We have an integrator fitting out a ship-repair yard, and they want us to build the cleaner: a magnetic, tracked robot that crawls over steel hulls and scrubs off slime and weed, so the yard can stop sending divers. Plan on ten a year. It works on the ship's sides, in air and down to 10 m in sea water. Its lanes run up and down, and along a lane the plate curves no tighter than 10 m radius, hollow or round. Weld seams and doublers stand up to 10 mm proud.

They want 500 m² brushed an hour, with at least 140 N of scrubbing force on a vertical plate. If power or data drops out it must stay where it is, also in air. Thick paint weakens magnets, so under water I want another 150 N of hold-down that doesn't rely on magnetism. No finger may reach enclosed spinning parts (ISO 13857). The yard must be able to change worn brushes on the quay with hand tools. The site gives us 48 V, 2.2 kW and RS-485 on one tether, whose plug fits a keyed M30 x 1.5 subsea socket. Their davit lifts 120 kg, and the transport cage is 1,550 x 1,250 x 600 mm inside. Each line point has to take 2 kN along the machine.

I'd like to build it for about 40,000 euros. Remember who we are: a small sheet-metal and machining shop with two fitters, and there is no money for moulds.

# The design

**What a wall asks of the tracks**

The worst place is a dry vertical plate with the bow up. There the whole weight pulls down the hull and peels the bow off. I set down 90 kg as the mass budget. Adding up the pieces gives nearer 104 kg, so I size with that: 104 x 9.81 = 1,020 N.

Magnets fixed under the body would have to clear 10 mm doublers, and most of their pull would be lost in that gap. On the belts they can ride 1 mm off the paint. Electromagnets would let go when power fails, so I use permanent ones: 84 sealed units a belt, 150 N each. About 26 lie under each track, so 52 x 150 = 7.8 kN. The rubber then needs a friction of only 1,020 / 7,800 = 0.13 to hold the weight.

A belt of our own would need a mould. I buy snowmobile track instead, 42 pitches of 50.5 mm, trimmed to 230 wide and punched. Its lugs stand 8.5 mm and the magnets are 7.5 thick, which gives the 1 mm. The can round each magnet is stainless, because grit will reach it.

A belt that only hangs between its end wheels would stay on the steel while the frame peels away. So one magnet in each row carries an acetal button on the belt's inside, and along the ground run the buttons slide in four milled aluminium T-slot guides per track. These bring the pull into the frame. I estimate 460 N m of peeling moment against 720 held on a flat plate and 600 at 10 m radius, all still to be tested.

Three acetal rollers carry each ground run, 318 mm apart. On a 10 m curve the middle one is out of line by 318² / 20,000 = 5 mm, which a rigid frame would leave as a gap. So the idler and the first two rollers ride on a rocker. It swings 2.7 degrees each way, which gives 10 mm. Its pin lies midway between the belt's runs, so rocking doesn't change the tension. Two cams move the idler 24 mm to set that.

**Turning the belts**

The sprocket has 11 teeth and a pitch radius of 88.4 mm. Climbing takes 1,020 / 2 x 0.0884 = 45 N m a track. Turning on dry paint is the hard case: I estimate 143 N m. A 400 W servo at 3,000 rpm through 160:1 gives 1.27 x 160 x 0.83 = 169 N m. I limit it to 160, with 110 rated, at 18.75 rpm or 0.17 m/s. A spring-applied brake closes when power goes.

Each shaft runs on two 6205 bearings in a turned cartridge. At 160 N m the belt pulls 1,810 N, 49.5 mm outside the outer bearing. With 35 mm between the bearings, that one carries 1,810 x 84.5 / 35 = 4.4 kN before belt tension, against a static rating of about 7.8. That leaves 1.4 kN for the tension, still to be measured. The shaft is 316 stainless. Its 19 mm square is the weakest section: 160,000 / (0.208 x 19³) = 112 MPa of shear, close to what soft 316 stands, so it's turned from strain-hardened bar.

**Pressing brushes on without gravity**

Four 242 mm discs in one row sweep 994 mm over their tufts. Four separate motors would mean four sealed housings, cables and drivers, so one 500 W motor drives all four through gears. Pairs of idler gears turn the outer discs against the inner ones, which cancels the side force. Each brush gets 3.5 N m at 300 rpm. The aluminium gear case is routed from plate in two halves.

On a wall nothing presses the head down. Actuators would need power and control. Two torsion springs do it alone, on 150 mm arms: 2 x 14.3 / 0.129 = 222 N at the working height. At the upper stop the 6.5 mm wire bears 32 x 21,800 / (π x 6.5³) = 810 MPa. The brushes travel 23 mm down and 36 up.

**Ten metres of water**

A dry body would carry 0.64 x 0.767 m x 100 kPa = 49 kN on its deck, and would need thick plate or many ribs. That costs mass the davit doesn't have. So the body is a 2 mm folded and welded aluminium shell that floods and drains through windows. Inside it only small round housings stay dry. The electrics' tube, 180 x 2, sees 0.1 x 90 / 2 = 4.5 MPa. The two track motors share a 130 mm tube across the stern. Two foam blocks take up most of the weight in water.

For the extra hold-down, a thruster in a 200 mm duct would take at least 270 W for 212 N, before its losses. An impeller that sucks under a 300 mm rubber skirt gets the same from 3 kPa x 0.0707 m², for 7 N m x 30 rad/s = 210 W. It stands in a vaned drum on the deck, driven directly by a frameless motor in a sealed pod. A sleeve with 6 mm slots stands 13.5 mm outside the impeller, and the belly's 10 mm slots are about 280 mm from it.

**Made by two fitters**

At ten a year almost everything is sawn, laser-cut, folded, turned, milled, routed or bought. The gears are hobbed. The drum is routed and laser-cut ABS. The bores that must line up, in the drive bosses, are machined after the body is welded.

The drivers, boards and switchgear ride on one tray fixed to the dry tube's lid, so they're wired and vacuum-tested on the bench. With the deck off, seven plugs and four screws free the tube. Wet cables have a plug at each end, or pass a split gland or grommet, so they come out whole. Each track drive goes in from outside as a unit. The tracks are built on the bench and slid onto two cross tubes. The drum lifts off by three nuts.

**Against the brief**

- 500 m² an hour: open until turning is timed, as it must take less than an eighth of the time. Without the gaps between discs, 0.95 m x 0.17 m/s x 3,600 is about 580. One pass leaves three stripes 13.5 mm wide; to take those too needs a second, offset pass, which halves the rate and misses 500. The buyer must say if the stripes may stay; otherwise the discs must be staggered, so that their paths overlap.
- 140 N of scrubbing: missed in air with the bow down. There the head's 150 N of weight act 77 mm nearer the hull than the arms' pivots and lift the brushes: 222 - 150 x 77 / 129 = 132 N, and at 10 m round 176 - 150 x 95 / 116 = 53 N. Bow up the weight helps, so in air the robot should back down its lanes, if the buyer agrees; if not, stronger springs must reach 140 N there. Under water, where the head weighs about 40 N, the worst is 198 N on flat plate and about 143 at 10 m round, to be tested.
- 10 m curve: met. The rollers use 5 of their 10 mm, the brushes 18 of their 23. On round plate the idler drops, and the belt's upper run would touch side plates of full height. So these taper from 160 mm high at the stern to 140 at the bow, which leaves the belt 2.5 mm even at the rocker's stop. Both long edges taper, so one plate fits either side. Below about 8 m radius the brushes run out of downward travel on round plate. Curvature across the tracks tilts the belts, so the robot must keep to its lanes there.
- 10 mm seams: to be tested. The skirt clears 15 mm on flat plate, but a doubler lifts some magnets, and the hold left against peeling has to be worked out. The head has no skid nose, so a step over 22 mm meets the discs' backs.
- Staying put: the magnets need no power and the brakes close without it; to be tested on a wall. Against peeling at 10 m radius they hold only 600 / 460 = 1.3 times what's needed, and that through 0.25 mm of paint; the thickest they stand is to be worked out. A fall could kill someone below, so in air the robot must also hang on a line from above that a winch keeps taut. As it works bow up there, it has two line points at the bow too.
- 150 N extra: to be tested; 212 N if the skirt holds 3 kPa. Weed may clog the 6 mm slots; if it does, the guard must stand 20 mm out, with 8 mm slots.
- 10 m depth: missed at the gear case as drawn, otherwise to be tested. The gear case's 3 mm skin over 133 mm could bend almost 0.5 mm, and the bearings have 0.2 mm of float. Both skins must be ribbed or thickened until their bending together leaves some of that float, even with the bearing seats' depths at the worst of their tolerances. The added weight comes off the 143 N of scrubbing, so the springs have to be worked out again.
- ISO 13857: met at both grilles (10 and 80 mm asked) and at the duct's cable notch. An arm can reach that notch through a flood vent, and the impeller turns just above it. So a slit rubber grommet fills it round the cable, and leaves no gap over 4 mm.
- Brush change: met, four M6 screws each, from below with the bow propped up.
- 48 V, 2.2 kW: to be tested. Motor plates add up to 46 A, or 2,208 W before lamps; the impeller takes far less in water. So the controller holds it to 7 A, which brings the motors to 39 A, or 1,872 W. That is a setting, to be made before the first run.
- Tether and RS-485: met, with an M30 x 1.5 socket at the stern.
- Sea water: to be tested. Zinc anodes guard the aluminium, but the belt's clips are zinc-plated steel, whose life the maker must state.
- 120 kg: met by the sum of 104 kg once the body has drained, to be weighed.
- Cage: met. 1,289 x 1,126 x 514 mm, and about 1,385 long with the head at its upper stops.
- 2 kN a line point: not safely met at the bow as drawn, otherwise to be tested. The M12 eye sees 24 MPa. The bow is a tall flat of 2 mm sheet, so each eye there sits in a 10 mm pad, welded in between the doubler and the side wall. The pad bends with 2,000 x 33 x 120 / 153 = 51,800 N mm, or 65 MPa. Softened by welding, 5052 may yield there, so the pad must be thicker. The welded stern is to be pull-tested, and so are the bow's points.
- 40,000 euros: not costed; that must come before release. The bought belt, the single brush motor and the absence of moulds serve it.

The model below still lacks the stiffer gear case, the springs to suit it and the thicker pads, and can't be released before it has them.

design.py (build123d, millimetres) builds the pieces and their assembly, and ends with product, the parts list, where each made piece names the folder of its shop programs. Its other words: bodies: what moves as one, the first standing still; joins: how the copies of a body hold; joints: a tree, each at 0 in the pose drawn; stops: copies that meet at the end of a range; loops: pins that close a linkage; couples: gears, screws, belts and cables; rolls: how it runs on the floor; springs: their two ends; cables: drawn only; order: each copy with the way it comes from, and how far; show: about six seconds of the product at work; along: threaded on before the wire is fixed; yearly: how many are made in a year; spec: the ratings, loads, sizes and flows of such a product; drives: what moves each axis; tolerances: datums, sizes and fits that matter, by piece. Part 1 of 5:

FILE: design.py
"""Magnetic tracked hull cleaning robot: a flooded body, with its drives and electrics in two pressure tubes, on two magnet-studded
rubber tracks; a hold-down impeller in a vaned drum, and a sprung beam with four disc brushes. x across, y to the stern, z off the hull."""

from math import acos, asin, atan2, cos, degrees, hypot, pi, radians, sin, sqrt, tan

from build123d import *


# ---------------------------------------------------------------- standards
PITCH = {3: 0.5, 4: 0.7, 5: 0.8, 6: 1.0, 8: 1.25, 10: 1.5, 12: 1.75, 16: 1.5, 24: 1.5, 25: 1.5, 30: 1.5}  # ISO metric; from M16 the fine threads
CLEAR = {3: 3.4, 4: 4.5, 5: 5.5, 6: 6.6, 8: 9.0, 10: 11.0, 12: 13.0}  # ISO 273 medium
SINK = 2.24  # ISO 10642 head, in diameters
WASHER = {6: (6.4, 12, 1.6), 10: (10.5, 20, 2), 16: (17, 30, 3), 20: (21, 37, 3)}  # ISO 7089
KEY = {4: (4, 2.5, 1.8), 5: (5, 3.0, 2.3), 6: (6, 3.5, 2.8), 8: (7, 4.0, 3.3)}  # DIN 6885: height, depth in shaft, depth in hub
B608, B6001, B6002, B6903, B6004, B6205 = (8, 22, 7), (12, 28, 8), (15, 32, 9), (17, 30, 7), (20, 42, 12), (25, 52, 15)  # bore, outside, width
LEAD_IN, EDGE_BREAK = 0.5, 0.3  # the smaller one where a hub is clamped against a shoulder
SLIDE, LOOSE = 0.04, 0.15  # off a shaft that slides into its bore by hand, and off a pilot in plastic or in a weldment
PRESS, GEAR_PRESS, PLASTIC_PRESS = 0.02, 0.04, 0.06
END_FLOAT = 0.2  # behind one of two bearings, so that the stack never loads them
RADIAL_GROOVE = (1.5, 2.7, 3)  # in a spigot, for a 2 mm O-ring: depth, width, distance from the flange
STUD_L, STUD_FLANGE, STUD_HOLE = 12, (7.5, 1), 8  # ISO 13918 M6 weld stud
GLAND, GLAND_NUT, GLAND_HOLE = (25, 10, 30, 14), (32, 6), 25.3  # split gland: thread and its length, flats, height; the plugs pass its hole
GROMMET = (31, 2.5)  # its flanges, for the same hole
SHAFT_TAP = {5: 11.6, 6: 15.5, 8: 18.5}  # thread in a shaft's end, for the screw that holds its hub

# ---------------------------------------------------------------- body
BODY_W = 640
BODY_L = 940
SHELL_T, SHELL_BEND, SIDE_T, DECK_T = 2, 4, 2, 3
BELLY_Z, CHINE_Z, RIM_Z = 70, 188, 344
RAKE = 70
DECK_L = 767
STERN_TOP_Z = 240
HULL_LINE = [(0, RIM_Z), (0, CHINE_Z), (RAKE, BELLY_Z), (BODY_L - RAKE, BELLY_Z), (BODY_L, CHINE_Z), (BODY_L, STERN_TOP_Z), (DECK_L, RIM_Z)]
INSIDE_W = BODY_W - 2 * SIDE_T
FLOOR_Z = BELLY_Z + SHELL_T
DECK_Z = RIM_Z
DECK_TOP = DECK_Z + DECK_T
BAR_W, BAR_H, RIM_BEVEL = 16, 8, 1.5  # flat bar of the rim
RIM_L, RIM_CROSS_L = 764, INSIDE_W - 2 * BAR_W
DECK_SCREW_X = [k * (INSIDE_W - BAR_W) / 4 for k in range(-2, 3)]
DECK_SCREW_Y = [SHELL_T + BAR_W / 2 + k * (RIM_L - BAR_W) / 5 for k in range(6)]
DECK_SCREWS = [(x, y) for x in DECK_SCREW_X for y in DECK_SCREW_Y if x in DECK_SCREW_X[::4] or y in DECK_SCREW_Y[::5]]
BOW_DOUBLER, STERN_DOUBLER = (330, 136, 5), (440, 44, 10)
BOW_EYE, BOW_PAD, BOW_PAD_X = (285, 245), ((INSIDE_W - BOW_DOUBLER[0]) / 2, 60, 10), (INSIDE_W + BOW_DOUBLER[0]) / 4  # each pad fills the gap between doubler and side wall
STERN_Z, EYE_X, SOCKET_D, SOCKET_NOSE, SOCKET_NUT = 213, 200, 24, (30, 22), (36, 6)
FLOOD_WINDOWS, FLOOD_WINDOW_H = [(80, 135), (225, 485), (575, 680)], 130  # behind the tracks, from and to along y
VENT_W, VENT_R, VENT_X = 220, 25, 150
VENTS = [(2, 56, 80), (2, 560, 110), (2, 720, 110), (5, 100, 110)]  # on which leg of the shell, how far along it, and how long
DECK_WINDOWS = (6, 150, 255, 50)  # under the drum: count, inner and outer radius, angle
FLOAT, FLOAT_X = (180, 300, 250), 208
ANODE_X, ANODE_SEAT = 140, 3  # on the stern's rake
BOW_GLAND_X, BOW_GLAND_DOWN = -60, 50  # brush cable, on the rake
TUBE_Y, TUBE_D, TUBE_WALL = (180, 530), 40, 3  # cross tubes that carry the track frames
PLUG_L, PLUG_PCD, TUBE_CAP_T = 13, 22, 5
GUSSET_L, GUSSET_RELIEF = 120, 8

# ---------------------------------------------------------------- tracks
TRACK_X, TRACK_Y, AXLE_Z = 448, 404, 168
BELT_PITCH, BELT_LINKS, BELT_W, BELT_T = 50.5, 42, 230, 6
LUG_H, LUG_FOOT, LUG_TOP, LUG_NOTCH = 8.5, 14, 8, (34, 4)  # the lugs keep the magnets 1 off the paint
WINDOW_W, CLIP_W, CLIP_L, CLIP_T, CLIP_GAP = 20.4, 20, 24, 1.2, 9.6
BELT_CORD, CORD_X, BELT_ROD = 1.2, 13, (6, BELT_W - 6)
MAGNET_D, MAGNET_T, MAGNET_EDGE, MAGNET_SINK, MAGNET_COLUMNS = 32, 7.5, 1, 1, (94, -40)
SPROCKET_TEETH = 11
PITCH_R = SPROCKET_TEETH * BELT_PITCH / (2 * pi)
ROLLER_D, ROLLER_SETBACK = 70, 60
BELT_INSIDE = LUG_H + BELT_T
ROLLER_Z = BELT_INSIDE + ROLLER_D / 2
WRAP_R = (ROLLER_D + BELT_T) / 2
RAMP_L = sqrt(ROLLER_SETBACK**2 + (AXLE_Z - ROLLER_Z) ** 2 - (PITCH_R - WRAP_R) ** 2)
RAMP = atan2(AXLE_Z - ROLLER_Z, ROLLER_SETBACK) - atan2(PITCH_R - WRAP_R, RAMP_L)
WHEELBASE = BELT_LINKS * BELT_PITCH / 2 - PITCH_R * (pi - RAMP) - RAMP_L - WRAP_R * RAMP + ROLLER_SETBACK
IDLER_Y, DRIVE_Y = TRACK_Y - WHEELBASE / 2, TRACK_Y + WHEELBASE / 2
ROLLER_Y = (IDLER_Y + ROLLER_SETBACK, TRACK_Y, DRIVE_Y - ROLLER_SETBACK)
HALF_LOOP = [(WHEELBASE / 2, 0), (PITCH_R * (pi - RAMP), PITCH_R), (RAMP_L, 0), (WRAP_R * RAMP, WRAP_R), (WHEELBASE / 2 - ROLLER_SETBACK, 0)]
BELT_RUNS = HALF_LOOP + HALF_LOOP[::-1]  # length and radius of each run, sternward from the middle of the top
TOOTH_LEAN = degrees((-WHEELBASE / 2) % BELT_PITCH / PITCH_R)
RIM_R, RIM_W, RIM_BORE, RIM_FOOT, WEB_W = PITCH_R - BELT_T / 2, 36, 158, 148, 18
TOOTH_R, TOOTH_FOOT, TOOTH_TIP, TOOTH_FILLET = 97, 21, 10, 3.2
HUB_PILOT, HUB_FLANGE_D, HUB_FLANGE_T, HUB_PCD, WEB_HOLE, WEB_DISH = 60, 104, 8, 84, 18, 5
WEB_FACE = WEB_W / 2 - WEB_DISH
SPACER_L, SPACER_D, SPACER_WALL = 62, 45, 2
RAIL_GAP, ROCKER_GAP, RAIL_T, PLATE_T, INNER_PLATE_T = 74, 60, 4, 2, 1.5  # between the rails, and between the rockers inside them
RAIL_OUT, ROCKER_OUT = RAIL_GAP / 2 + RAIL_T, ROCKER_GAP / 2 + RAIL_T
PLATE_IN = RAIL_OUT + SPACER_L
COLLAR_L = TRACK_X - PLATE_IN - INNER_PLATE_T - BODY_W / 2
TUBE_L = 2 * (TRACK_X + PLATE_IN)
PLATE_R, PLATE_END_Y = 80, 612
PLATE_NOSE_R = 70  # inside the belt, which rises and falls 12 with the idler
RAIL_NOSE, RAIL_HALF, RAIL_TAIL_R, RAIL_LUG_R, RAIL_LUG_FOOT = 48, 34, 48, 11, 40
RAIL_WINDOWS, ROCKER_WINDOW = [(318, 400), (412, 495), (585, 735)], (80, 138)  # from and to along y
RAIL_WINDOW_H, TUBE_SLOT, PLATE_WINDOW = 36, 2, (280, 120)
# The idler and the first two rollers ride on a rocker, so all three rollers stay on a hull that is curved to 5 m, hollow or round.
# Its pin lies midway between the belt's runs: rocking changes neither the belt's length, nor does the belt's pull turn it.
ROCKER_Y, ROCKER_Z = 280, round((AXLE_Z + PITCH_R + LUG_H + BELT_T / 2) / 2)
ROCKER_PIN_D, PIN_SPIGOT, PIN_BOSS_R = 25, (16, 3.5), 22
ROCKER_BUSH = (ROCKER_PIN_D + 0.15, 30, 45, 2.8)  # bore, outside, flange and its thickness
ROCKER_STOP_D, ROCKER_RIM = 55, 14  # its hole round the front cross tube's spacer is its stop
ROCK = round(2 * degrees(asin((ROCKER_STOP_D - SPACER_D) / 4 / hypot(ROCKER_Y - TUBE_Y[0], ROCKER_Z - AXLE_Z))), 2)
AXLE_D, AXLE_SQUARE = B6004[0], 16
CAM_R, CAM_THROW, CAM_T, CAM_DRIVE = 32, 12, 6, (13, 24)  # the square takes a 1/2 inch wrench, so far from the axle
CAM_BLOCK, CAM_BOLTS = (60, 12, 12), 48
CAM_BLOCK_Y = IDLER_Y + CAM_R + CAM_BLOCK[1] / 2
IDLER_HUB_L, IDLER_SEAL = 48, (25, 42, 7)
AXLE_RING_L = (ROCKER_GAP - IDLER_HUB_L) / 2 - WASHER[20][2] + IDLER_SEAL[2]
AXLE_CORD, AXLE_GROOVE, AXLE_NOSE = 1.5, (22.3, 2), (18.8, 1)  # the O-ring in an axle ring, its groove, and the axle's lead-in for it
ROLLER_L, ROLLER_W, ROLLER_BORE, ROLLER_GROOVE, AXLE_TAP = ROCKER_GAP - 1, 48, 16, (26, 24), 16

# ---------------------------------------------------------------- guides that hold the belts' ground runs to the frames
BUTTON_NECK, BUTTON_HEAD, BUTTON_SQUEEZE = (11, 10), (18, 5), 0.5  # diameter and height over the belt, which it squeezes by so much
SLEEVE_NUT_D, SLEEVE_NUT_HEAD, SLEEVE_NUT_THREAD = 7, (12, 2), 13
SLEEVE_NUT_L = BELT_T + BUTTON_NECK[1] + BUTTON_HEAD[1] - SLEEVE_NUT_HEAD[1]
GUIDE_X, GUIDE_W, GUIDE_H, GUIDE_FOOT, GUIDE_SETBACK = -MAGNET_COLUMNS[1], 28, 18, 5, 14  # its foot stands so far off the belt
GUIDE_SPAN, GUIDE_Z = ROLLER_Y[1] - ROLLER_Y[0], BELT_INSIDE + GUIDE_FOOT
GUIDE_L, GUIDE_Y = GUIDE_SPAN - 2 * GUIDE_SETBACK, [y + GUIDE_SPAN / 2 for y in ROLLER_Y[:2]]
GUIDE_SLOT, GUIDE_LIP, GUIDE_ROOM, GUIDE_MOUTH = 12, 4, (22, 10), (16, 16)  # a button has 1 of play toward the hull, and 4 away from it
LIP_RAMP, ROOF_RAMP = (11, 1 / 6), (10, 1 / 10)  # how far inside each end they begin, and their slope
SLEEVE_L, SLEEVE_FLANGE_T, AXLE_SLEEVE, HANGER_SLEEVE = 5, 2, (8.4, 12, 18), (5.3, 8, 16)  # the guides' pins: bore, outside, flange
SLEEVE_H = SLEEVE_L + SLEEVE_FLANGE_T
EAR_T, EAR_R, EAR_SLIDE, EAR_RISE, EAR_ROOT, RIB_H = 4.5, 11, 4.5, 3.5, 62, 4  # the end slots' travel along the guide, and the middle one's off the hull
EAR_ASIDE = GUIDE_X - ROCKER_OUT - SLEEVE_L / 2
HANGER_T, HANGER_FOOT, HANGER_BAR, HANGER_BOLTS, HANGER_EDGE = 10, 8, 16, 44, 8
ROCKER_HANGER_Z = 100

# ---------------------------------------------------------------- track drives, by their x on the right side
DRIVE_TUBE = (130, 2)  # the pressure tube between the side walls: diameter, wall
BOSS_X, BOSS_L, BOSS_D, BOSS_NECK, BOSS_BORE, TUBE_SEAT = 300, 24, 152, 146, 122, 4
GEARBOX_X, GEARBOX_PILOT, GEARBOX_PCD, GEARBOX_FLANGE, GEARBOX_SHAFT = 258, (80, 3), 100, (90, 10), 52  # size 90 planetary flange
TRACK_GEARBOX_L, TRACK_MOTOR, TRACK_BRAKE, TRACK_ENCODER = 98, (80, 88), (72, 34), (56, 18)
MOTOR_END_X = GEARBOX_X - TRACK_GEARBOX_L - TRACK_MOTOR[1] - TRACK_BRAKE[1] - TRACK_ENCODER[1]
DRIVE_SOCKET_X, MOTOR_PLUG_R = 190, 46  # the socket's pigtail reaches the motor's plug both at the tube's mouth and at home
CARTRIDGE_X, CARTRIDGE_L, CARTRIDGE_D, CARTRIDGE_NECK, CARTRIDGE_RELIEF = BOSS_X + BOSS_L, 100, 64, 62, 53
CARTRIDGE_FLANGE, CARTRIDGE_PCD, CARTRIDGE_SPIGOT, CARTRIDGE_BELL = (BOSS_NECK, 6), 134, 9, (114, 12)
BEARING_X, DRIVE_SEAL = (356, 391), (24, 40, 7)
CIRCLIP = (55, 2, 2.15)  # DIN 472 for a 52 bore: groove diameter, thickness, groove width
SHAFT_X, SHAFT_COLLAR_D, HUB_SQUARE = 312, 31, (19, 23)  # across flats and corners
HUB_X, DRIVE_HUB_L, DRIVE_HUB_D = 426, 44, 44
COUPLING_X, COUPLING_D, COUPLING_L, COUPLING_SCREW = 267, 38, 88, 22
COUPLING_KEY = (8, 40)  # width, length
END_WASHER = {5: (5.3, 15, 1.2), 6: (6.4, 22, 2), 8: (8.4, 28, 3)}  # ISO 7094

# ---------------------------------------------------------------- drum and impeller
DRUM_Y, DRUM_D = 362, 535
DRUM_BASE_T, VANE_H, LID_T, LID_EDGE = 3, 156, 8, 3
LID_RECESS, LID_POCKETS = (290, 4), (162, 258, 4)  # between the vanes: inner and outer radius, and the land beside a vane
VANES, VANE_T, VANE_L, VANE_LEAN, VANE_START = 12, 8, 168, 35, -2
VANE_TIP_R = DRUM_D / 2 - 2.5
VANE_TABS, VANE_TAB_L, LID_TAB = (30, 140), 30, 4  # from the vane's outer edge
DRUM_STUDS = (3, 430, 93)  # count, circle, first angle
SKIRT_D, SKIRT_COLLAR, SKIRT_T, SKIRT_H, SKIRT_Z, SKIRT_BAND, SKIRT_STRETCH = 300, (2, 30), 6, 50, 15, (12, 0.8), 0.2
DUCT_D, DUCT_WALL = 200, 1.5
DUCT_L, DUCT_NOTCH = DECK_Z - FLOOR_Z, (14, 10.5)  # the motor cable's way, open at the top: width, and the cable's middle under the deck
DUCT_GROMMET = (20, 2, 2.2)  # its flanges, their thickness, and the groove between them, which has room for the duct's curve
SOCKET_BOSS = (26, 16, 22, 3)  # outside, length, neck and its length
INLET_D, INLET_SLOT, INLET_PITCH, INLET_SPINE = 188, 10, 16, 10
GUARD_D, GUARD_T, GUARD_SLOT, GUARD_COLUMNS, GUARD_ROWS, GUARD_WEB = 310, 1.5, (6, 66), 80, 2, 8  # ISO 13857: 10 mm behind a 6 mm slot
SPOKE_W, SPIDER_HUB_D, SPIDER_PCD = 22, 104, 76
POD_D, POD_FLANGE_D, POD_FLANGE_T, POD_BORE, POD_L, POD_FLOOR, POD_PCD = 108, 120, 16, 100, 116, 14, 108
POD_CAP_T, POD_SPIGOT, POD_NOSE, POD_SEAL, POD_SOCKET_R = 8, 10, (50, 15), (19, 35, 7), 33
POD_Z = DECK_Z - POD_CAP_T - POD_L
STATOR_Z, STATOR_L, STATOR_BORE, ROTOR_BORE, END_TURNS = 34, 54, 62, 30, 10  # frameless torque motor, from the pod's bottom
IMPELLER_D, IMPELLER_EYE, IMPELLER_T, IMPELLER_Z = 280, 196, 2, DECK_TOP + 2.5
BLADES, BLADE_H, BLADE_L, BLADE_LEAN, BLADE_TAB = 7, 44, 60, -50, 20
BLADE_TIP_R = IMPELLER_D / 2 - 3
IMPELLER_HUB, IMPELLER_HUB_NECK, IMPELLER_BORE, IMPELLER_KEY = (44, 40), (36, 7), 15, (5, 32)
IMPELLER_DISC_Z = IMPELLER_Z + IMPELLER_T + BLADE_H
IMPELLER_HUB_Z = IMPELLER_DISC_Z + IMPELLER_HUB_NECK[1] - IMPELLER_HUB[1]
POD_BEARING_Z = (POD_Z + POD_FLOOR - B6002[2], DECK_Z - POD_CAP_T - POD_SPIGOT)

# ---------------------------------------------------------------- arms
PIVOT_X, PIVOT_Y, TRUNNION_Z = 122, -44, 180
ARM_L, ARM_DROOP, ARM_X, ARM_T, ARM_W = 150, 31, 70, 8, 22
ARM_EYES, ARM_SQUARE = (18, 17), 12
LIFT, BEAM_PITCH = (-11, 15), (-20, 3)  # with arms, head and rockers all on their worst stops the brushes clear the tracks by 5
PIVOT_Z = TRUNNION_Z + ARM_L * sin(radians(ARM_DROOP))
HEAD_Y = PIVOT_Y - ARM_L * cos(radians(ARM_DROOP))
LIFT_DOG, PITCH_DOG, DOG_H = (13, 19, 0, 20), (11.5, 15.5, 180, 25), 7.5  # the stops: inner and outer radius, angle from the stern, half the sector
BRACKET_T, BRACKET_BOLTS, BRACKET_TILT, BRACKET_EAR = 8, 110, 25, 13
BRACKET_CONE = (76, 54, 30)  # foot, top, height
BARREL_X, BARREL_L, BARREL_D, BARREL_STEP = ARM_X + ARM_T + 1, 80, (50, 55), 41
BARREL_RINGS, RING_GROOVE = (13, 25), (1.5, 0.5)
BARREL_WALL, BARREL_BORE, CAP_THREAD = 8, 44.5, (46, 1.5, 8)
CAP_D, CAP_L, CAP_FLANGE = 36, 29, (50, 2)
PIVOT_BUSH, BEAM_BUSH = (16, 18, 8, 24), (14, 16, 16, 22)  # bore, outside, length, flange
ARBOR_D, SPRING_DISC, STUB_D, STUB_L, WINDING_TIP = 24, (43, 6.5), 12, 12, (6, 6)  # the tip's flats and length
# Each spring gives 495 N mm a degree: 14.3 N m as drawn, 8.9 at the lower stop, and 21.8 at the upper, where the wire bears 810 MPa, a strain of 0.44 %
SPRING_WIRE, COIL_R, COIL_PITCH, LEG_BEND, LEG_L, SPRING_PRELOAD = 6.5, 16.5, 6.7, 9, 7, 29
LEG_R, LEG_TURN = hypot(COIL_R, LEG_BEND), degrees(atan2(LEG_BEND, COIL_R))
COIL_TURN = 6 * 360 - ARM_DROOP - 2 * LEG_TURN  # brings the moving leg in line with the arm
SPRING_L = 2 * (LEG_L + LEG_BEND) + COIL_PITCH * COIL_TURN / 360
BEAM_PIN_HEAD, BEAM_PIN_COLLAR, BEAM_PIN_THREAD = (19, 8), (24, 1.5), 16
PIVOT_BOLTS = [(s * PIVOT_X - k * BRACKET_BOLTS / 2 * sin(radians(BRACKET_TILT)), PIVOT_Z + k * BRACKET_BOLTS / 2 * cos(radians(BRACKET_TILT))) for s in (1, -1) for k in (1, -1)]

# ---------------------------------------------------------------- brush head, by heights over the hull
BRUSH_PITCH, BRUSH_D, BRISTLE_H, BRUSH_T = 252, 242, 22, 16
BRUSH_X = [k * BRUSH_PITCH / 2 for k in (-3, -1, 1, 3)]
BRUSH_TURN = (-41, -55, -28, -56)
BRUSH_PCD, BRUSH_HUB, BRUSH_HUB_BOSS, BRUSH_HUB_TOP = 60, (76, 10), (30, 6), 40
BEAM_SPAN = 3 * BRUSH_PITCH
BASE_Z, BASE_T, BASE_R = 41, 19, 96
COVER_Z, COVER_T, COVER_R, EDGE_R = BASE_Z + BASE_T, 21, 78, 3
CASE_R, CASE_SKIN, CORD_R, CASE_SCREW_R = 66.5, 3, 68.8, 73.8
CORD_D, CORD_GROOVE = 2, (2.7, 1.5)
BASE_CHANNEL, CASE_BOSS_R, CASE_COUNTERBORE = (70.5, 93, 15), 6.5, (8, 6)
CASE_SCREWS = [(k * BRUSH_PITCH / 2, s * CASE_SCREW_R) for k in range(-3, 4) for s in (1, -1)] + [
    (s * (BEAM_SPAN / 2 + CASE_SCREW_R * cos(radians(a))), CASE_SCREW_R * sin(radians(a))) for s in (1, -1) for a in (-45, 0, 45)]
CASE_DOWELS = [(s * 1.25 * BRUSH_PITCH, s * CASE_SCREW_R) for s in (1, -1)]
SPINDLE_SEAL, SPINDLE_BOSS_D, SPINDLE_BEARING_Z, SPINDLE_END_D = (16, 28, 7), 42, (49, 70), 12
MODULE, GEAR_TEETH, IDLER_TEETH, GEAR_Z, GEAR_W, GEAR_BORE, BACKLASH = 2, 63, 32, 58, 10, 15, 0.2
IDLER_REACH, IDLER_GAP = MODULE * (GEAR_TEETH + IDLER_TEETH) / 2, MODULE * IDLER_TEETH
IDLER_DX = BRUSH_PITCH / 4 + (IDLER_REACH**2 - (IDLER_GAP / 2) ** 2) / BRUSH_PITCH
IDLER_DY = sqrt(IDLER_REACH**2 - IDLER_DX**2)
IDLERS = [(s * x, y) for s in (-1, 1) for x, y in ((BRUSH_PITCH / 2 + IDLER_DX, IDLER_DY), (BEAM_SPAN / 2 - IDLER_DX, -IDLER_DY))]
IDLER_BEARING_Z, IDLER_POST_D, IDLER_PIN_L, IDLER_BORE = 59, 12, 24, 18
GEAR_WINDOWS, MOTOR_GEAR_HUB = (6, 76, 32), (30, 6)
SPINDLE_KEY, BRUSH_KEY, MOTOR_KEY = (5, 10), (4, 12), (5, 14)
PAD_T, BRUSH_MOTOR_PCD, BRUSH_MOTOR_PILOT, BRUSH_MOTOR_SHAFT = 9, 70, (60, 3), 16  # size 80 planetary face
BRUSH_GEARBOX, BRUSH_MOTOR, MOTOR_HOOD = (80, 62), (80, 96), (24, 14, 16)  # the socket on a motor: wide, high, long
CAN_Z, CAN_H, CAN_D, CAN_WALL, CAN_LID_T, CAN_EDGE = COVER_Z + COVER_T, 168, 112, 4, 9, 6
BRUSH_MOTOR_TOP = CAN_Z + BRUSH_GEARBOX[1] + BRUSH_MOTOR[1]
CAN_DISH, CAN_LID_HOLLOW = (88, 0.5), (96, 8)
CAN_FOOT, CAN_NECK, CAN_PCD, CAN_SEAL, CAN_NOTCH = (128, 5), (86, 14), 98, 114, (16, 43.5)  # the notch passes the pigtail: diameter, radius
BOX_W, BOX_BACK, BOX_T, BOX_Z = 56, 72, 3, 110
BOX_SOCKET_Z, BOX_PORT, BOX_PORT_Z, HEAD_ANODE_Z = 160, 24, 165, 215
BOX_LEG_Y = sqrt((CAN_D / 2) ** 2 - (BOX_W / 2 - BOX_T) ** 2)
TRUNNION_D, TRUNNION_X, TRUNNION_FOOT = 32, ARM_X - 1 - END_FLOAT, 42

# ---------------------------------------------------------------- lamps
LAMP_X, LAMP_Z, LAMP_Y = 265, 322, -72
LAMP_W, LAMP_H, LAMP_FRONT, LAMP_DEPTH, LENS = 154, 40, 16, 44, (138, 27, 2)
LAMP_BOLT_Z, LAMP_HINGE_Y, LAMP_LEAD_X, LAMP_LEAD_Z = 317, -19.5, 227, 312
LAMP_BRACKET = (40, 30, 26, 2)  # wide, high, deep, thick

# ---------------------------------------------------------------- the dry tube that holds the electrics
DRY_Y, DRY_Z, DRY_D, DRY_WALL, DRY_X = 630, 240, 180, 2, (-292, 199)  # from its closed end to its lid's seat
DRY_BORE = DRY_D - 2 * DRY_WALL
DRY_RING, DRY_PCD, DRY_END, DRY_PIN = (202, 18), 190, 2, (10, 12)
DRY_TUBE_L = DRY_X[1] - DRY_RING[1] + TUBE_SEAT - DRY_X[0]
DRY_LID_T, DRY_SPIGOT, DRY_POCKET = 6, 10, (150, 8)
PORTS = {"brush": (-48, 42), "impeller": (-17, 55), "port track": (17, 55), "starboard track": (48, 42), "port lamp": (-58, -22), "starboard lamp": (-36, -48),
         "depth": (38, -46), "valve": (0, 5), "tether": (0, -58)}  # in the lid, astern of and over its middle
CRADLE_T, CRADLE_R, CRADLE_GAP, YOKE_R, YOKE_LUG, YOKE_BOLTS = 10, 110, 2, 98, 12, 206
CRADLE_X = (-200, DRY_X[1] - DRY_RING[1] - CRADLE_T)

# ---------------------------------------------------------------- electrics, by their x along the tray
TRAY_T, TRAY_W, TRAY_DROP, TRAY_FLANGE = 3, 170, 15, 27  # its top lies so far under the tube's axis
TRAY_X, TRAY_Z = (DRY_X[0] + 6, DRY_X[1] - DRY_SPIGOT), DRY_Z - TRAY_DROP
TRAY_TONGUE, TRAY_WINDOW, TRAY_BOLTS = (22, -262), (140, 162), 160  # width, and where each begins
TRAY_WINGS, WING_RELIEF, HEAT_PAD = (-250, 150), (3, 7), (18, 3.5)  # the bent-up edges, from and to; the pads on them, high and thick
DRIVER, DRIVER_HOLES, DRIVER_LEDGE = (150, 97, 45), 138, (29, 16)
DRIVER_X = {name: -190 + 101 * k for k, name in enumerate(("starboard track", "port track", "impeller", "brush"))}
DRIVER_SOCKETS, SOCKET_Y, PLUG, PLUG_IN = {"supply": -45, "motor": -15, "encoder": 15, "bus": 45}, 36, (20, 12, 22), 10
PLUG_ENTRY = (14, 8.4)
FUSE_BOARD_X, CONTACTOR_X, CONVERTER_X, CONTROLLER_X = -195, -98, -12, 95  # under the tray
CONVERTER_Y, CHOPPER_Y, CONTACTOR_HOLES, CONVERTER_HOLES = -31, 43, 68, 86
FUSE_BOARD, CONTROLLER, BOARD_T, BOARD_INSET, STANDOFF_L = (150, 100), (130, 100), 1.6, 5, 10
FUSE_PLUGS = {"starboard track": (-56, -34), "brush": (-36, -34), "impeller": (-16, -34), "port track": (16, -34), "converter": (36, -34), "chopper": (55, -34),
              "plus": (-16, 34), "minus": (20, 34)}
FUSE_Y, FUSE_ASIDE, FUSE_PEG = -16, 2, 2.4
CONTROL_PLUGS = {"tube leak": (-48, -41), "bus": (-28, -41), "port lamp": (40, -41), "starboard lamp": (18, -41), "supply": (-57, 0), "head leak": (-59, -17), "drive leak": (-59, -29),
                 "tether": (-46, 41), "depth": (-24, 41), "port brake": (18, 41), "starboard brake": (40, 41), "stop": (59, 20)}
PLUG_H = {"power": 10.1, "load": 11.1, "signal": 7.1}  # over the board
CLINCH_STUD, STANDOFF_HOLE, UNIT_FOOT = (4, 12), 4.2, 3
DRIVER_STUDS = [(x, s * DRIVER_HOLES / 2) for x in DRIVER_X.values() for s in (1, -1)]
UNIT_STUDS = [(CONTACTOR_X, s * CONTACTOR_HOLES / 2) for s in (1, -1)] + [(CONVERTER_X + s * CONVERTER_HOLES / 2, y) for y in (CONVERTER_Y, CHOPPER_Y) for s in (1, -1)]


# ================================================================ helpers
BOTTOM = (Align.CENTER, Align.CENTER, Align.MIN)
TOP = (Align.CENTER, Align.CENTER, Align.MAX)


def circle_of(count, diameter, start=0):
    return [(diameter / 2 * cos(radians(start + 360 * k / count)), diameter / 2 * sin(radians(start + 360 * k / count))) for k in range(count)]


def posts_of(board):
    return [(a * (board[0] / 2 - BOARD_INSET), b * (board[1] / 2 - BOARD_INSET)) for a in (1, 0, -1) for b in (1, -1)]


def face_at(z, points=((0, 0),), up=1):
    """Places on a face at height z that looks up (1) or down (-1)."""
    return [Location((x, y, z), (0 if up > 0 else 180, 0, 0)) for x, y in points]


def turned(*corners):
    """Half section of a turned piece through corners (diameter, z) or (diameter, z, chamfer)."""
    points, line = [Vector(c[0] / 2, c[1]) for c in corners], []
    for k, corner in enumerate(corners):
        ways = [(points[j % len(points)] - points[k]).normalized() for j in (k - 1, k + 1)]
        line += [points[k] + way * corner[2] for way in ways] if len(corner) > 2 else [points[k]]
    return Plane.XZ * Face(Wire.make_polygon(line))


def rounded(*corners):
    """An outline through corners (x, y) or (x, y, radius)."""
    face = Face(Wire.make_polygon([c[:2] for c in corners]))
    for x, y, radius in (c for c in corners if len(c) > 2):
        face = face.fillet_2d(radius, [min(face.vertices(), key=lambda v: hypot(v.X - x, v.Y - y))])
    return face if face.normal_at().Z > 0 else -face


def stadium(span, radius):
    """Two half circles that lie span apart along X, and the lines between them."""
    ends = [[(s * span / 2, -s * radius), (s * (span / 2 + radius), 0), (s * span / 2, s * radius)] for s in (1, -1)]
    return Face(Wire([Edge.make_three_point_arc(*ends[0]), Edge.make_line(ends[0][2], ends[1][0]), Edge.make_three_point_arc(*ends[1]), Edge.make_line(ends[1][2], ends[0][0])]))


def bent(line, thickness, radius):
    """Section of a sheet whose outside follows a line that turns to the left."""
    points = [Vector(p) for p in line]
    lefts = [Vector(0, 0, 1).cross(b - a).normalized() for a, b in zip(points, points[1:])]
    inside = [p + (a + b) * thickness / (1 + a.dot(b)) for p, a, b in zip(points, lefts[:1] + lefts, lefts + lefts[-1:])]
    side = lambda row, r: [(p.X, p.Y, r) if 0 < k < len(row) - 1 else (p.X, p.Y) for k, p in enumerate(row)]
    return rounded(*side(points, radius + thickness), *side(inside, radius)[::-1])


def seat_of(bearing):
    return bearing[1] - PRESS


def slip_of(bearing):
    """For an outer ring whose load stands still: it slides in by hand, so no press goes through the balls."""
    return bearing[1] + SLIDE / 2


def journal_of(bearing):
    return bearing[0] + PRESS / 2


def grooved(spigot, z, play):
    """Corners of the O-ring's groove in a spigot that hangs under a flange at z, from below."""
    depth, width, down = RADIAL_GROOVE
    return (spigot - play, z - down - width), (spigot - 2 * depth, z - down - width), (spigot - 2 * depth, z - down), (spigot - play, z - down), (spigot - play, z)


def tap_drill(size):
    return round(size - PITCH[size] + 0.01, 1)


def drill_depth(size, depth):
    return round(depth + 1.6 * PITCH[size], 1)


def tapped(size, depth):
    """Blind thread below each place, with the tap drill's hole under it."""
    Cylinder(size / 2, depth, align=TOP, mode=Mode.SUBTRACT)
    Cylinder(tap_drill(size) / 2, drill_depth(size, depth), align=TOP, mode=Mode.SUBTRACT)


def bored(diameter, depth):
    Cylinder(diameter / 2, depth, align=TOP, mode=Mode.SUBTRACT)


def seated(diameter, depth, lead=LEAD_IN):
    """A blind bore with a chamfer at its mouth."""
    bored(diameter, depth)
    Cone(diameter / 2, diameter / 2 + lead, lead, align=TOP, mode=Mode.SUBTRACT)


def countersunk(size, depth):
    CounterSinkHole(CLEAR[size] / 2, SINK * size / 2, depth, counter_sink_angle=90)


def keyseat(diameter, key, z):
    """The pocket for a key that is centred at z, on a shaft's +X side, as a sketch to extrude outward."""
    return Plane((diameter / 2 - KEY[key[0]][1], 0, z), (0, 0, 1), (1, 0, 0)) * stadium(key[1] - key[0], key[0] / 2)


def rotated(point, angle):
    return tuple(Vector(point).rotate(Axis.Z, angle))[:2]


def keyway_reach(bore, key):
    return bore / 2 + KEY[key[0]][2]


def keyway(bore, key):
    Box(keyway_reach(bore, key), key[0], 400, align=(Align.MIN, Align.CENTER, Align.CENTER), mode=Mode.SUBTRACT)


def gear_outline(teeth):
    """Involute teeth, 20 degrees; the first tooth lies on +X."""
    pitch = MODULE * teeth / 2
    base, root, tip = pitch * cos(radians(20)), pitch - 1.25 * MODULE, pitch + MODULE
    involute = lambda r: tan(acos(min(base / r, 1))) - acos(min(base / r, 1))
    half = lambda r: (pi * MODULE / 2 - BACKLASH) / (2 * pitch) + involute(pitch) - involute(r)
    foot, edges = pitch - 0.85 * MODULE, []
    for k in range(teeth):
        at = lambda r, a: Vector(r * cos(2 * pi * k / teeth + a), r * sin(2 * pi * k / teeth + a))
        heel = half(foot) + 0.2 * MODULE / root
        for s in (-1, 1):
            edges += [Edge.make_line(at(root, s * heel), at(foot, s * half(foot))), Edge.make_three_point_arc(*(at(r, s * half(r)) for r in (foot, pitch, tip)))]
        edges += [Edge.make_line(at(tip, -half(tip)), at(tip, half(tip))), Edge.make_line(at(root, heel), at(root, 2 * pi / teeth - heel))]
    face = Face(Wire(edges))
    return face if face.normal_at().Z > 0 else -face


def on_belt(run):
    """The place so far along the belt's cord line: X along it, Y outward, Z across."""
    y, z, heading = 0, AXLE_Z + PITCH_R, 0
    for length, radius in BELT_RUNS:
        step = max(min(run, length), 0)
        turn = step / radius if radius else 0
        chord = 2 * radius * sin(turn / 2) if radius else step
        y, z, heading, run = y + chord * cos(heading - turn / 2), z + chord * sin(heading - turn / 2), heading - turn, run - length
    return Location((y, z, 0), (0, 0, degrees(heading)))


def belt_outline(out):
    edges, run = [], 0
    for length, radius in BELT_RUNS:
        a, b, c = ((on_belt(run + length * f) * Pos(0, out)).position for f in (0, 0.5, 1))
        edges.append(Edge.make_three_point_arc(a, b, c) if radius else Edge.make_line(a, c))
        run += length
    return Face(Wire(edges))


def leaning(count, radius, lean, start=0):
    """Outer ends of vanes or blades; each one's X runs inward along it."""
    return [Rot(0, 0, start + 360 * k / count) * Pos(radius, 0) * Rot(0, 0, 180 + lean) for k in range(count)]


def along(places, distances):
    return [place * Pos(d, 0) for place in places for d in distances]


def on_hull(leg, x, run):
    """A place on the shell's outside, so far along one of its legs; Z points outward."""
    start, end = (Vector(x, *p) for p in HULL_LINE[leg:leg + 2])
    way = (end - start).normalized()
    return Plane(start + way * run, (1, 0, 0), (0, way.Z, -way.Y))


def sector(inner, outer, first, last):
    arcs = [[Vector(r, 0).rotate(Axis.Z, a) for a in (first, (first + last) / 2, last)] for r in (outer, inner)]
    face = Face(Wire([*(Edge.make_three_point_arc(*arc) for arc in arcs), *(Edge.make_line(arcs[0][k], arcs[1][k]) for k in (0, 2))]))
    return face if face.normal_at().Z > 0 else -face


def dog_outline(dog):
    inner, outer, angle, half = dog
    return sector(inner, outer, angle - half, angle + half)


def stop_notch(dog, first, last):
    """The gap in an arm's eye in which a dog swings between two angles."""
    inner, outer, angle, half = dog
    return sector(inner - 0.6, 2 * outer, angle + first - half, angle + last + half)


BELT_ROWS = [on_belt(k * BELT_PITCH) for k in range(BELT_LINKS)]
BELT_LUGS = [on_belt((k + 0.5) * BELT_PITCH) for k in range(BELT_LINKS)]
OUTER_MAGNETS, GUIDED_MAGNETS = ([row * Pos(0, 0, z * (-1) ** k) * Rot(-90, 0, 0) for k, row in enumerate(BELT_ROWS)] for z in MAGNET_COLUMNS)
VANE_PLACES = leaning(VANES, VANE_TIP_R, VANE_LEAN, VANE_START)
BLADE_PLACES = leaning(BLADES, BLADE_TIP_R, BLADE_LEAN)
BOW_GLAND = on_hull(1, BOW_GLAND_X, BOW_GLAND_DOWN)
BOW_HOLES = [(x, z, CLEAR[10]) for x, z in PIVOT_BOLTS] + [(s * LAMP_LEAD_X, LAMP_LEAD_Z, GLAND_HOLE) for s in (1, -1)] + [(s * BOW_EYE[0], BOW_EYE[1], 12 + 1) for s in (1, -1)]
STERN_THREADS, TETHER_HOLE = [(EYE_X, 12), (-EYE_X, 12)], SOCKET_NOSE[0] + 0.5
STERN_HOLES = [(0, TETHER_HOLE)] + [(x, size + 1) for x, size in STERN_THREADS]
SPRING_LEG_ANGLE = 180  # on the barrel's end wall, from the stern


# ================================================================ body
def inlet_slots():
    """A grille in the belly, under the duct; no finger passes it."""
    with BuildSketch() as slots:
        for row in range(-5, 6):
            reach = round(sqrt((INLET_D / 2) ** 2 - (abs(row) * INLET_PITCH + INLET_SLOT / 2) ** 2))
            with Locations(*[(s * (reach + INLET_SPINE / 2) / 2, row * INLET_PITCH) for s in (1, -1)]):
                SlotOverall(reach - INLET_SPINE / 2, INLET_SLOT)
    return slots.sketch


def make_shell():
    """Bow, belly and stern, folded from one sheet. The body floods, so no pressure acts on it."""
    with BuildPart() as shell:
        extrude(Plane.YZ * bent(HULL_LINE, SHELL_T, SHELL_BEND), INSIDE_W / 2, both=True)
        for x, z, diameter in BOW_HOLES:
            with Locations(Plane((x, 0, z), z_dir=(0, -1, 0))):
                Hole(diameter / 2, 2 * SHELL_T)
        with Locations(BOW_GLAND):
            Hole(GLAND_HOLE / 2, 2 * SHELL_T)
        extrude(Pos(0, DRUM_Y, BELLY_Z) * inlet_slots(), SHELL_T, (0, 0, 1), mode=Mode.SUBTRACT)
        for leg, run, length in VENTS:  # it fills and drains through these
            with BuildSketch(*[on_hull(leg, s * VENT_X, run) for s in (1, -1)]):
                RectangleRounded(VENT_W, length, VENT_R)
            extrude(amount=-SHELL_T, mode=Mode.SUBTRACT)
        for x, diameter in STERN_HOLES:
            with Locations(Plane((x, BODY_L, STERN_Z), z_dir=(0, 1, 0))):
                Hole(diameter / 2, 2 * SHELL_T)
    return shell.part


def make_side_wall():
    with BuildPart() as wall:
        with BuildSketch():
            add(rounded(HULL_LINE[0], *[(*p, SHELL_BEND + SHELL_T) for p in HULL_LINE[1:-1]], HULL_LINE[-1]))
            with Locations(*[(y, AXLE_Z) for y in TUBE_Y]):
                Circle(TUBE_D / 2 + 0.15, mode=Mode.SUBTRACT)
            with Locations((DRIVE_Y, AXLE_Z)):
                Circle(BOSS_NECK / 2 + 0.15, mode=Mode.SUBTRACT)
            for first, last in FLOOD_WINDOWS:
                with Locations(((first + last) / 2, AXLE_Z)):
                    RectangleRounded(last - first, FLOOD_WINDOW_H, 25, mode=Mode.SUBTRACT)
        extrude(amount=SIDE_T)
    return wall.part


def make_gusset():
    """Stands under a cross tube at the side wall, and leads the tube's end load in a skid turn, 1420 N, into the belly at 22 MPa."""
    high, relief = AXLE_Z - TUBE_D / 2 - FLOOR_Z, GUSSET_RELIEF
    with BuildPart() as gusset:
        with BuildSketch():
            Polygon((relief, 0), (GUSSET_L, 0), (GUSSET_L, high), (relief, high), (0, high - relief), (0, relief), align=None)
        extrude(amount=SIDE_T)
    return gusset.part


RIM_SECTION = [(-BAR_W / 2, -BAR_H), (BAR_W / 2, -BAR_H), (BAR_W / 2, 0), (RIM_BEVEL - BAR_W / 2, 0), (-BAR_W / 2, -RIM_BEVEL)]  # the seam in the bevel is dressed flush


def rim_bar(length, holes):
    with BuildPart() as bar:
        with BuildSketch(Plane.YZ):
            Polygon(*RIM_SECTION, align=None)
        extrude(amount=length / 2, both=True)
        with Locations(*[(x, 0) for x in holes]):
            Hole(4 / 2)
    return bar.part

RIM_SIDE_HOLES = [y - SHELL_T - RIM_L / 2 for y in DECK_SCREW_Y]


def make_rim_side():
    return rim_bar(RIM_L, RIM_SIDE_HOLES)


def make_rim_end():
    return rim_bar(RIM_CROSS_L, DECK_SCREW_X[1:-1])


def make_bow_doubler():
    wide, high, thick = BOW_DOUBLER
    with BuildPart() as doubler:
        with BuildSketch():
            RectangleRounded(wide, high, 6)
            with Locations(*[(x, z - PIVOT_Z) for x, z in PIVOT_BOLTS]):
                Circle(CLEAR[10] / 2, mode=Mode.SUBTRACT)
            RectangleRounded(PIVOT_X, high - 40, 20, mode=Mode.SUBTRACT)
        extrude(amount=thick)
    return doubler.part


def make_bow_pad():
    """Tapped for an eye, whose pull it leads into the side wall and the doubler."""
    with BuildPart() as pad:
        Box(*BOW_PAD, align=BOTTOM)
        with Locations((BOW_EYE[0] - BOW_PAD_X, 0)):
            Hole(12 / 2)
    return pad.part


def make_stern_doubler():
    """Tapped for the eyes; the tether's socket passes it from inside."""
    wide, high, thick = STERN_DOUBLER
    with BuildPart() as doubler:
        with BuildSketch():
            RectangleRounded(wide, high, 6)
            with GridLocations(EYE_X, 0, 2, 1):
                SlotOverall(140, high - 20, mode=Mode.SUBTRACT)
            Circle(TETHER_HOLE / 2, mode=Mode.SUBTRACT)
            for x, size in STERN_THREADS:
                with Locations((x, 0)):
                    Circle(size / 2, mode=Mode.SUBTRACT)
        extrude(amount=thick)
    return doubler.part


def make_float():
    """With both, the robot is about 12 kg heavy in sea water: it sinks slowly on its line."""
    with BuildPart() as block:
        Box(*FLOAT, align=BOTTOM)
    return block.part


def tube(diameter, wall, length):
    with BuildPart() as cut:
        with BuildSketch():
            Circle(diameter / 2)
            Circle(diameter / 2 - wall, mode=Mode.SUBTRACT)
        extrude(amount=length)
    return cut.part


def make_cross_tube():
    return tube(TUBE_D, TUBE_WALL, TUBE_L)


PLUG_D = TUBE_D - 2 * TUBE_WALL - 0.3
PLUG_SCREWS = circle_of(3, PLUG_PCD)


def tube_plug_profile():
    return turned((0, -PLUG_L), (PLUG_D, -PLUG_L, LEAD_IN), (PLUG_D, 0, 1), (0, 0))


def make_tube_plug():
    with BuildPart() as plug:
        revolve(tube_plug_profile(), Axis.Z)
        with Locations(*PLUG_SCREWS):
            Hole(5 / 2)
        Hole(4 / 2)
    return plug.part


def make_tube_cap():
    """Clamps the track's frame on the cross tube, so that the outer plate is only a cover."""
    with BuildPart() as cap:
        with BuildSketch():
            Circle(SPACER_D / 2)
        extrude(amount=TUBE_CAP_T)
        Hole(CLEAR[5] / 2)
        with Locations(*face_at(TUBE_CAP_T, PLUG_SCREWS)):
            countersunk(5, TUBE_CAP_T)
    return cap.part


GEARBOX_SCREWS, CARTRIDGE_SCREWS = circle_of(4, GEARBOX_PCD, 45), circle_of(8, CARTRIDGE_PCD, 22.5)
BOSS_TAP, DRIVE_TUBE_L = 12, 2 * (BOSS_X + TUBE_SEAT)


def boss_profile(stock=0):
    """stock is left in the bore and on the outer face until the body is welded."""
    shoulder, seat, bore, face = INSIDE_W / 2 - BOSS_X, DRIVE_TUBE[0] + 0.2, BOSS_BORE - 2 * stock, BOSS_L + stock
    mouth = (bore, face) if stock else (bore, face, 1)
    return turned((seat, 0, LEAD_IN), (BOSS_D, 0, LEAD_IN), (BOSS_D, shoulder), (BOSS_NECK, shoulder), (BOSS_NECK, face), mouth, (bore, TUBE_SEAT), (seat, TUBE_SEAT))


def make_drive_boss():
    """Welded into the side wall and onto the drive tube, then bored and faced; the whole drive goes in through it."""
    with BuildPart() as boss:
        revolve(boss_profile(), Axis.Z)
        with Locations(*face_at(BOSS_L, CARTRIDGE_SCREWS)):
            tapped(5, BOSS_TAP)
    return boss.part


def make_drive_tube():
    """Keeps both gearmotors dry; their leads end in two sockets."""
    diameter, wall = DRIVE_TUBE
    with BuildPart() as housing:
        add(tube(diameter, wall, DRIVE_TUBE_L))
        with Locations(*[Plane((0, diameter / 2, DRIVE_TUBE_L / 2 + s * DRIVE_SOCKET_X), z_dir=(0, 1, 0)) for s in (1, -1)]):
            Hole(SOCKET_BOSS[2] / 2, 3 * wall)
    return housing.part


SPIDER_SCREWS = circle_of(4, SPIDER_PCD, 45)


def make_deck():
    """Its middle is cut to a four-armed spider that carries the impeller motor in the duct."""
    with BuildSketch() as windows:
        Circle(DUCT_D / 2 - DUCT_WALL)
        Circle(SPIDER_HUB_D / 2, mode=Mode.SUBTRACT)
        for turn in (45, -45):
            Rectangle(DUCT_D, SPOKE_W, rotation=turn, mode=Mode.SUBTRACT)
        count, inner, outer, angle = DECK_WINDOWS
        with PolarLocations(0, count, DRUM_STUDS[2] + 180 / count):
            add(sector(inner, outer, -angle / 2, angle / 2))
        fillet(windows.vertices(), 6)
    with BuildPart() as deck:
        with BuildSketch():
            with Locations((0, DECK_L / 2)):
                RectangleRounded(BODY_W, DECK_L, 2)
            with Locations((0, DRUM_Y)):
                add(windows.sketch, mode=Mode.SUBTRACT)
                Circle(POD_NOSE[0] / 2 + 0.15, mode=Mode.SUBTRACT)
                with Locations(*SPIDER_SCREWS):
                    Circle(CLEAR[6] / 2, mode=Mode.SUBTRACT)
        extrude(amount=DECK_T)
        with Locations(*face_at(DECK_T, DECK_SCREWS)):
            countersunk(4, DECK_T)
    return deck.part


# ================================================================ dry tube
DRY_SCREWS, DRY_TAP, TRAY_TAP, YOKE_TAP = circle_of(8, DRY_PCD, 22.5), 11.6, 8.2, 13
PORT_THREADS = [(place, SOCKET_D if name == "tether" else 16) for name, place in PORTS.items()]
TRAY_SCREWS = [(s * TRAY_BOLTS / 2, 0) for s in (1, -1)]


def make_dry_tube():
    return tube(DRY_D, DRY_WALL, DRY_TUBE_L)


def make_dry_end():
    """Its pin carries the tray's far end."""
    spigot, (pin, length) = DRY_BORE - 0.3, DRY_PIN
    with BuildPart() as end:
        revolve(turned((0, -DRY_END), (DRY_D, -DRY_END), (DRY_D, 0), (spigot, 0), (spigot, DRY_END, LEAD_IN), (pin, DRY_END), (pin, DRY_END + length, 2), (0, DRY_END + length)), Axis.Z)
    return end.part


def dry_ring_profile(stock=0):
    """stock is left in the bore and on the outer face until the tube is welded."""
    (outside, length), seat, bore = DRY_RING, DRY_D + 0.2, DRY_BORE - 2 * stock
    mouth = (bore, length + stock) if stock else (bore, length, 1)
    return turned((seat, 0, LEAD_IN), (outside, 0, LEAD_IN), (outside, length + stock), mouth, (bore, TUBE_SEAT), (seat, TUBE_SEAT))


def make_dry_ring():
    with BuildPart() as ring:
        revolve(dry_ring_profile(), Axis.Z)
        with Locations(*face_at(DRY_RING[1], DRY_SCREWS)):
            tapped(4, DRY_TAP)
    return ring.part


def dry_lid_profile():
    pocket, floor = DRY_POCKET[0], DRY_POCKET[1] - DRY_SPIGOT
    return turned((0, floor), (pocket, floor), (pocket, -DRY_SPIGOT, LEAD_IN), (DRY_BORE - LOOSE, -DRY_SPIGOT, 1), *grooved(DRY_BORE, 0, LOOSE), (DRY_RING[0], 0), (DRY_RING[0], DRY_LID_T, LEAD_IN), (0, DRY_LID_T))


def make_dry_lid():
    """It carries the tray and all the sockets, so the electrics are wired and tried on the bench."""
    with BuildPart() as lid:
        revolve(dry_lid_profile(), Axis.Z)
        with Locations(*face_at(DRY_LID_T, DRY_SCREWS)):
            countersunk(4, DRY_LID_T)
        for place, size in PORT_THREADS:
            with Locations(place):
                Hole(size / 2)
        with Locations(*face_at(-DRY_SPIGOT, TRAY_SCREWS, -1)):
            tapped(4, TRAY_TAP)
    return lid.part


def cradle_outline():
    """It lies between the aft cross tube and the drive tube, and is welded to both."""
    with BuildSketch() as outline:
        Circle(CRADLE_R)
        Circle(DRY_D / 2, mode=Mode.SUBTRACT)
        with Locations((0, -CRADLE_GAP / 2)):
            Rectangle(3 * CRADLE_R, 2 * CRADLE_R, align=(Align.CENTER, Align.MIN), mode=Mode.SUBTRACT)
        for y, diameter in ((TUBE_Y[1], TUBE_D), (DRIVE_Y, DRIVE_TUBE[0])):
            with Locations((y - DRY_Y, AXLE_Z - DRY_Z)):
                Circle(diameter / 2 + 0.1, mode=Mode.SUBTRACT)
    return outline.sketch


def make_cradle():
    with BuildPart() as cradle:
        extrude(cradle_outline(), CRADLE_T)
        with Locations(*[Plane((s * YOKE_BOLTS / 2, -CRADLE_GAP / 2, CRADLE_T / 2), z_dir=(0, 1, 0)) for s in (1, -1)]):
            tapped(5, YOKE_TAP)
    return cradle.part


def yoke_outline():
    with BuildSketch() as outline:
        Circle(YOKE_R)
        Rectangle(2 * CRADLE_R, CRADLE_GAP + 2 * YOKE_LUG)
        Circle(DRY_D / 2, mode=Mode.SUBTRACT)
        with Locations((0, CRADLE_GAP / 2)):
            Rectangle(3 * CRADLE_R, 2 * CRADLE_R, align=(Align.CENTER, Align.MAX), mode=Mode.SUBTRACT)
    return outline.sketch


def make_yoke():
    with BuildPart() as yoke:
        extrude(yoke_outline(), CRADLE_T)
        with Locations(*[Plane((s * YOKE_BOLTS / 2, CRADLE_GAP / 2 + YOKE_LUG, CRADLE_T / 2), z_dir=(0, 1, 0)) for s in (1, -1)]):
            bored(CLEAR[5], YOKE_LUG)
    return yoke.part


# ================================================================ duct, impeller and drum
def make_duct():
    with BuildPart() as duct:
        add(tube(DUCT_D, DUCT_WALL, DUCT_L))
        extrude(Plane((0, DUCT_D / 2, DUCT_L), (0, 0, 1), (0, 1, 0)) * stadium(2 * DUCT_NOTCH[1], DUCT_NOTCH[0] / 2), 4 * DUCT_WALL, both=True, mode=Mode.SUBTRACT)
    return duct.part


def make_skirt_collar():
    return tube(SKIRT_D, *SKIRT_COLLAR)


def make_socket_boss():
    outside, length, neck, neck_length = SOCKET_BOSS
    with BuildPart() as boss:
        revolve(turned((16, -neck_length), (neck - 0.2, -neck_length, LEAD_IN), (neck - 0.2, 0), (outside, 0), (outside, length - neck_length, LEAD_IN), (16, length - neck_length)), Axis.Z)
    return boss.part


GUARD_SLOTS_Z = [VANE_H / 2 + (k - (GUARD_ROWS - 1) / 2) * (GUARD_SLOT[1] + GUARD_WEB) for k in range(GUARD_ROWS)]


def make_guard():
    """A slotted sleeve inside the vanes keeps fingers from the impeller."""
    with BuildPart() as guard:
        add(tube(GUARD_D, GUARD_T, VANE_H))
        with Locations(*[(0, 0, z) for z in GUARD_SLOTS_Z]):
            with PolarLocations(GUARD_D / 2, GUARD_COLUMNS, 180 / GUARD_COLUMNS):
                Box(4 * GUARD_T, *GUARD_SLOT, mode=Mode.SUBTRACT)
    return guard.part


POD_SCREWS, POD_TAP = circle_of(6, POD_PCD, 30), 9.5


def make_pod():
    """Housing of the impeller motor; the stator is bonded against the step in its bore."""
    seat, flange = POD_FLOOR - B6002[2] - END_FLOAT, POD_L - POD_FLANGE_T
    with BuildPart() as pod:
        revolve(turned((0, 0), (POD_D, 0, 4), (POD_D, flange - 4), (POD_FLANGE_D, flange), (POD_FLANGE_D, POD_L, LEAD_IN), (POD_BORE, POD_L, 0.8), (POD_BORE, STATOR_Z),
                       (POD_BORE - 4, STATOR_Z), (POD_BORE - 4, POD_FLOOR), (slip_of(B6002), POD_FLOOR, LEAD_IN), (slip_of(B6002), seat), (25, seat), (25, seat - 1), (0, seat - 1)), Axis.Z)
        with Locations(*face_at(POD_L, POD_SCREWS)):
            tapped(4, POD_TAP)
        with Locations((0, POD_SOCKET_R, POD_FLOOR)):
            bored(16, POD_FLOOR)
    return pod.part


SPIDER_TAP = 13.6
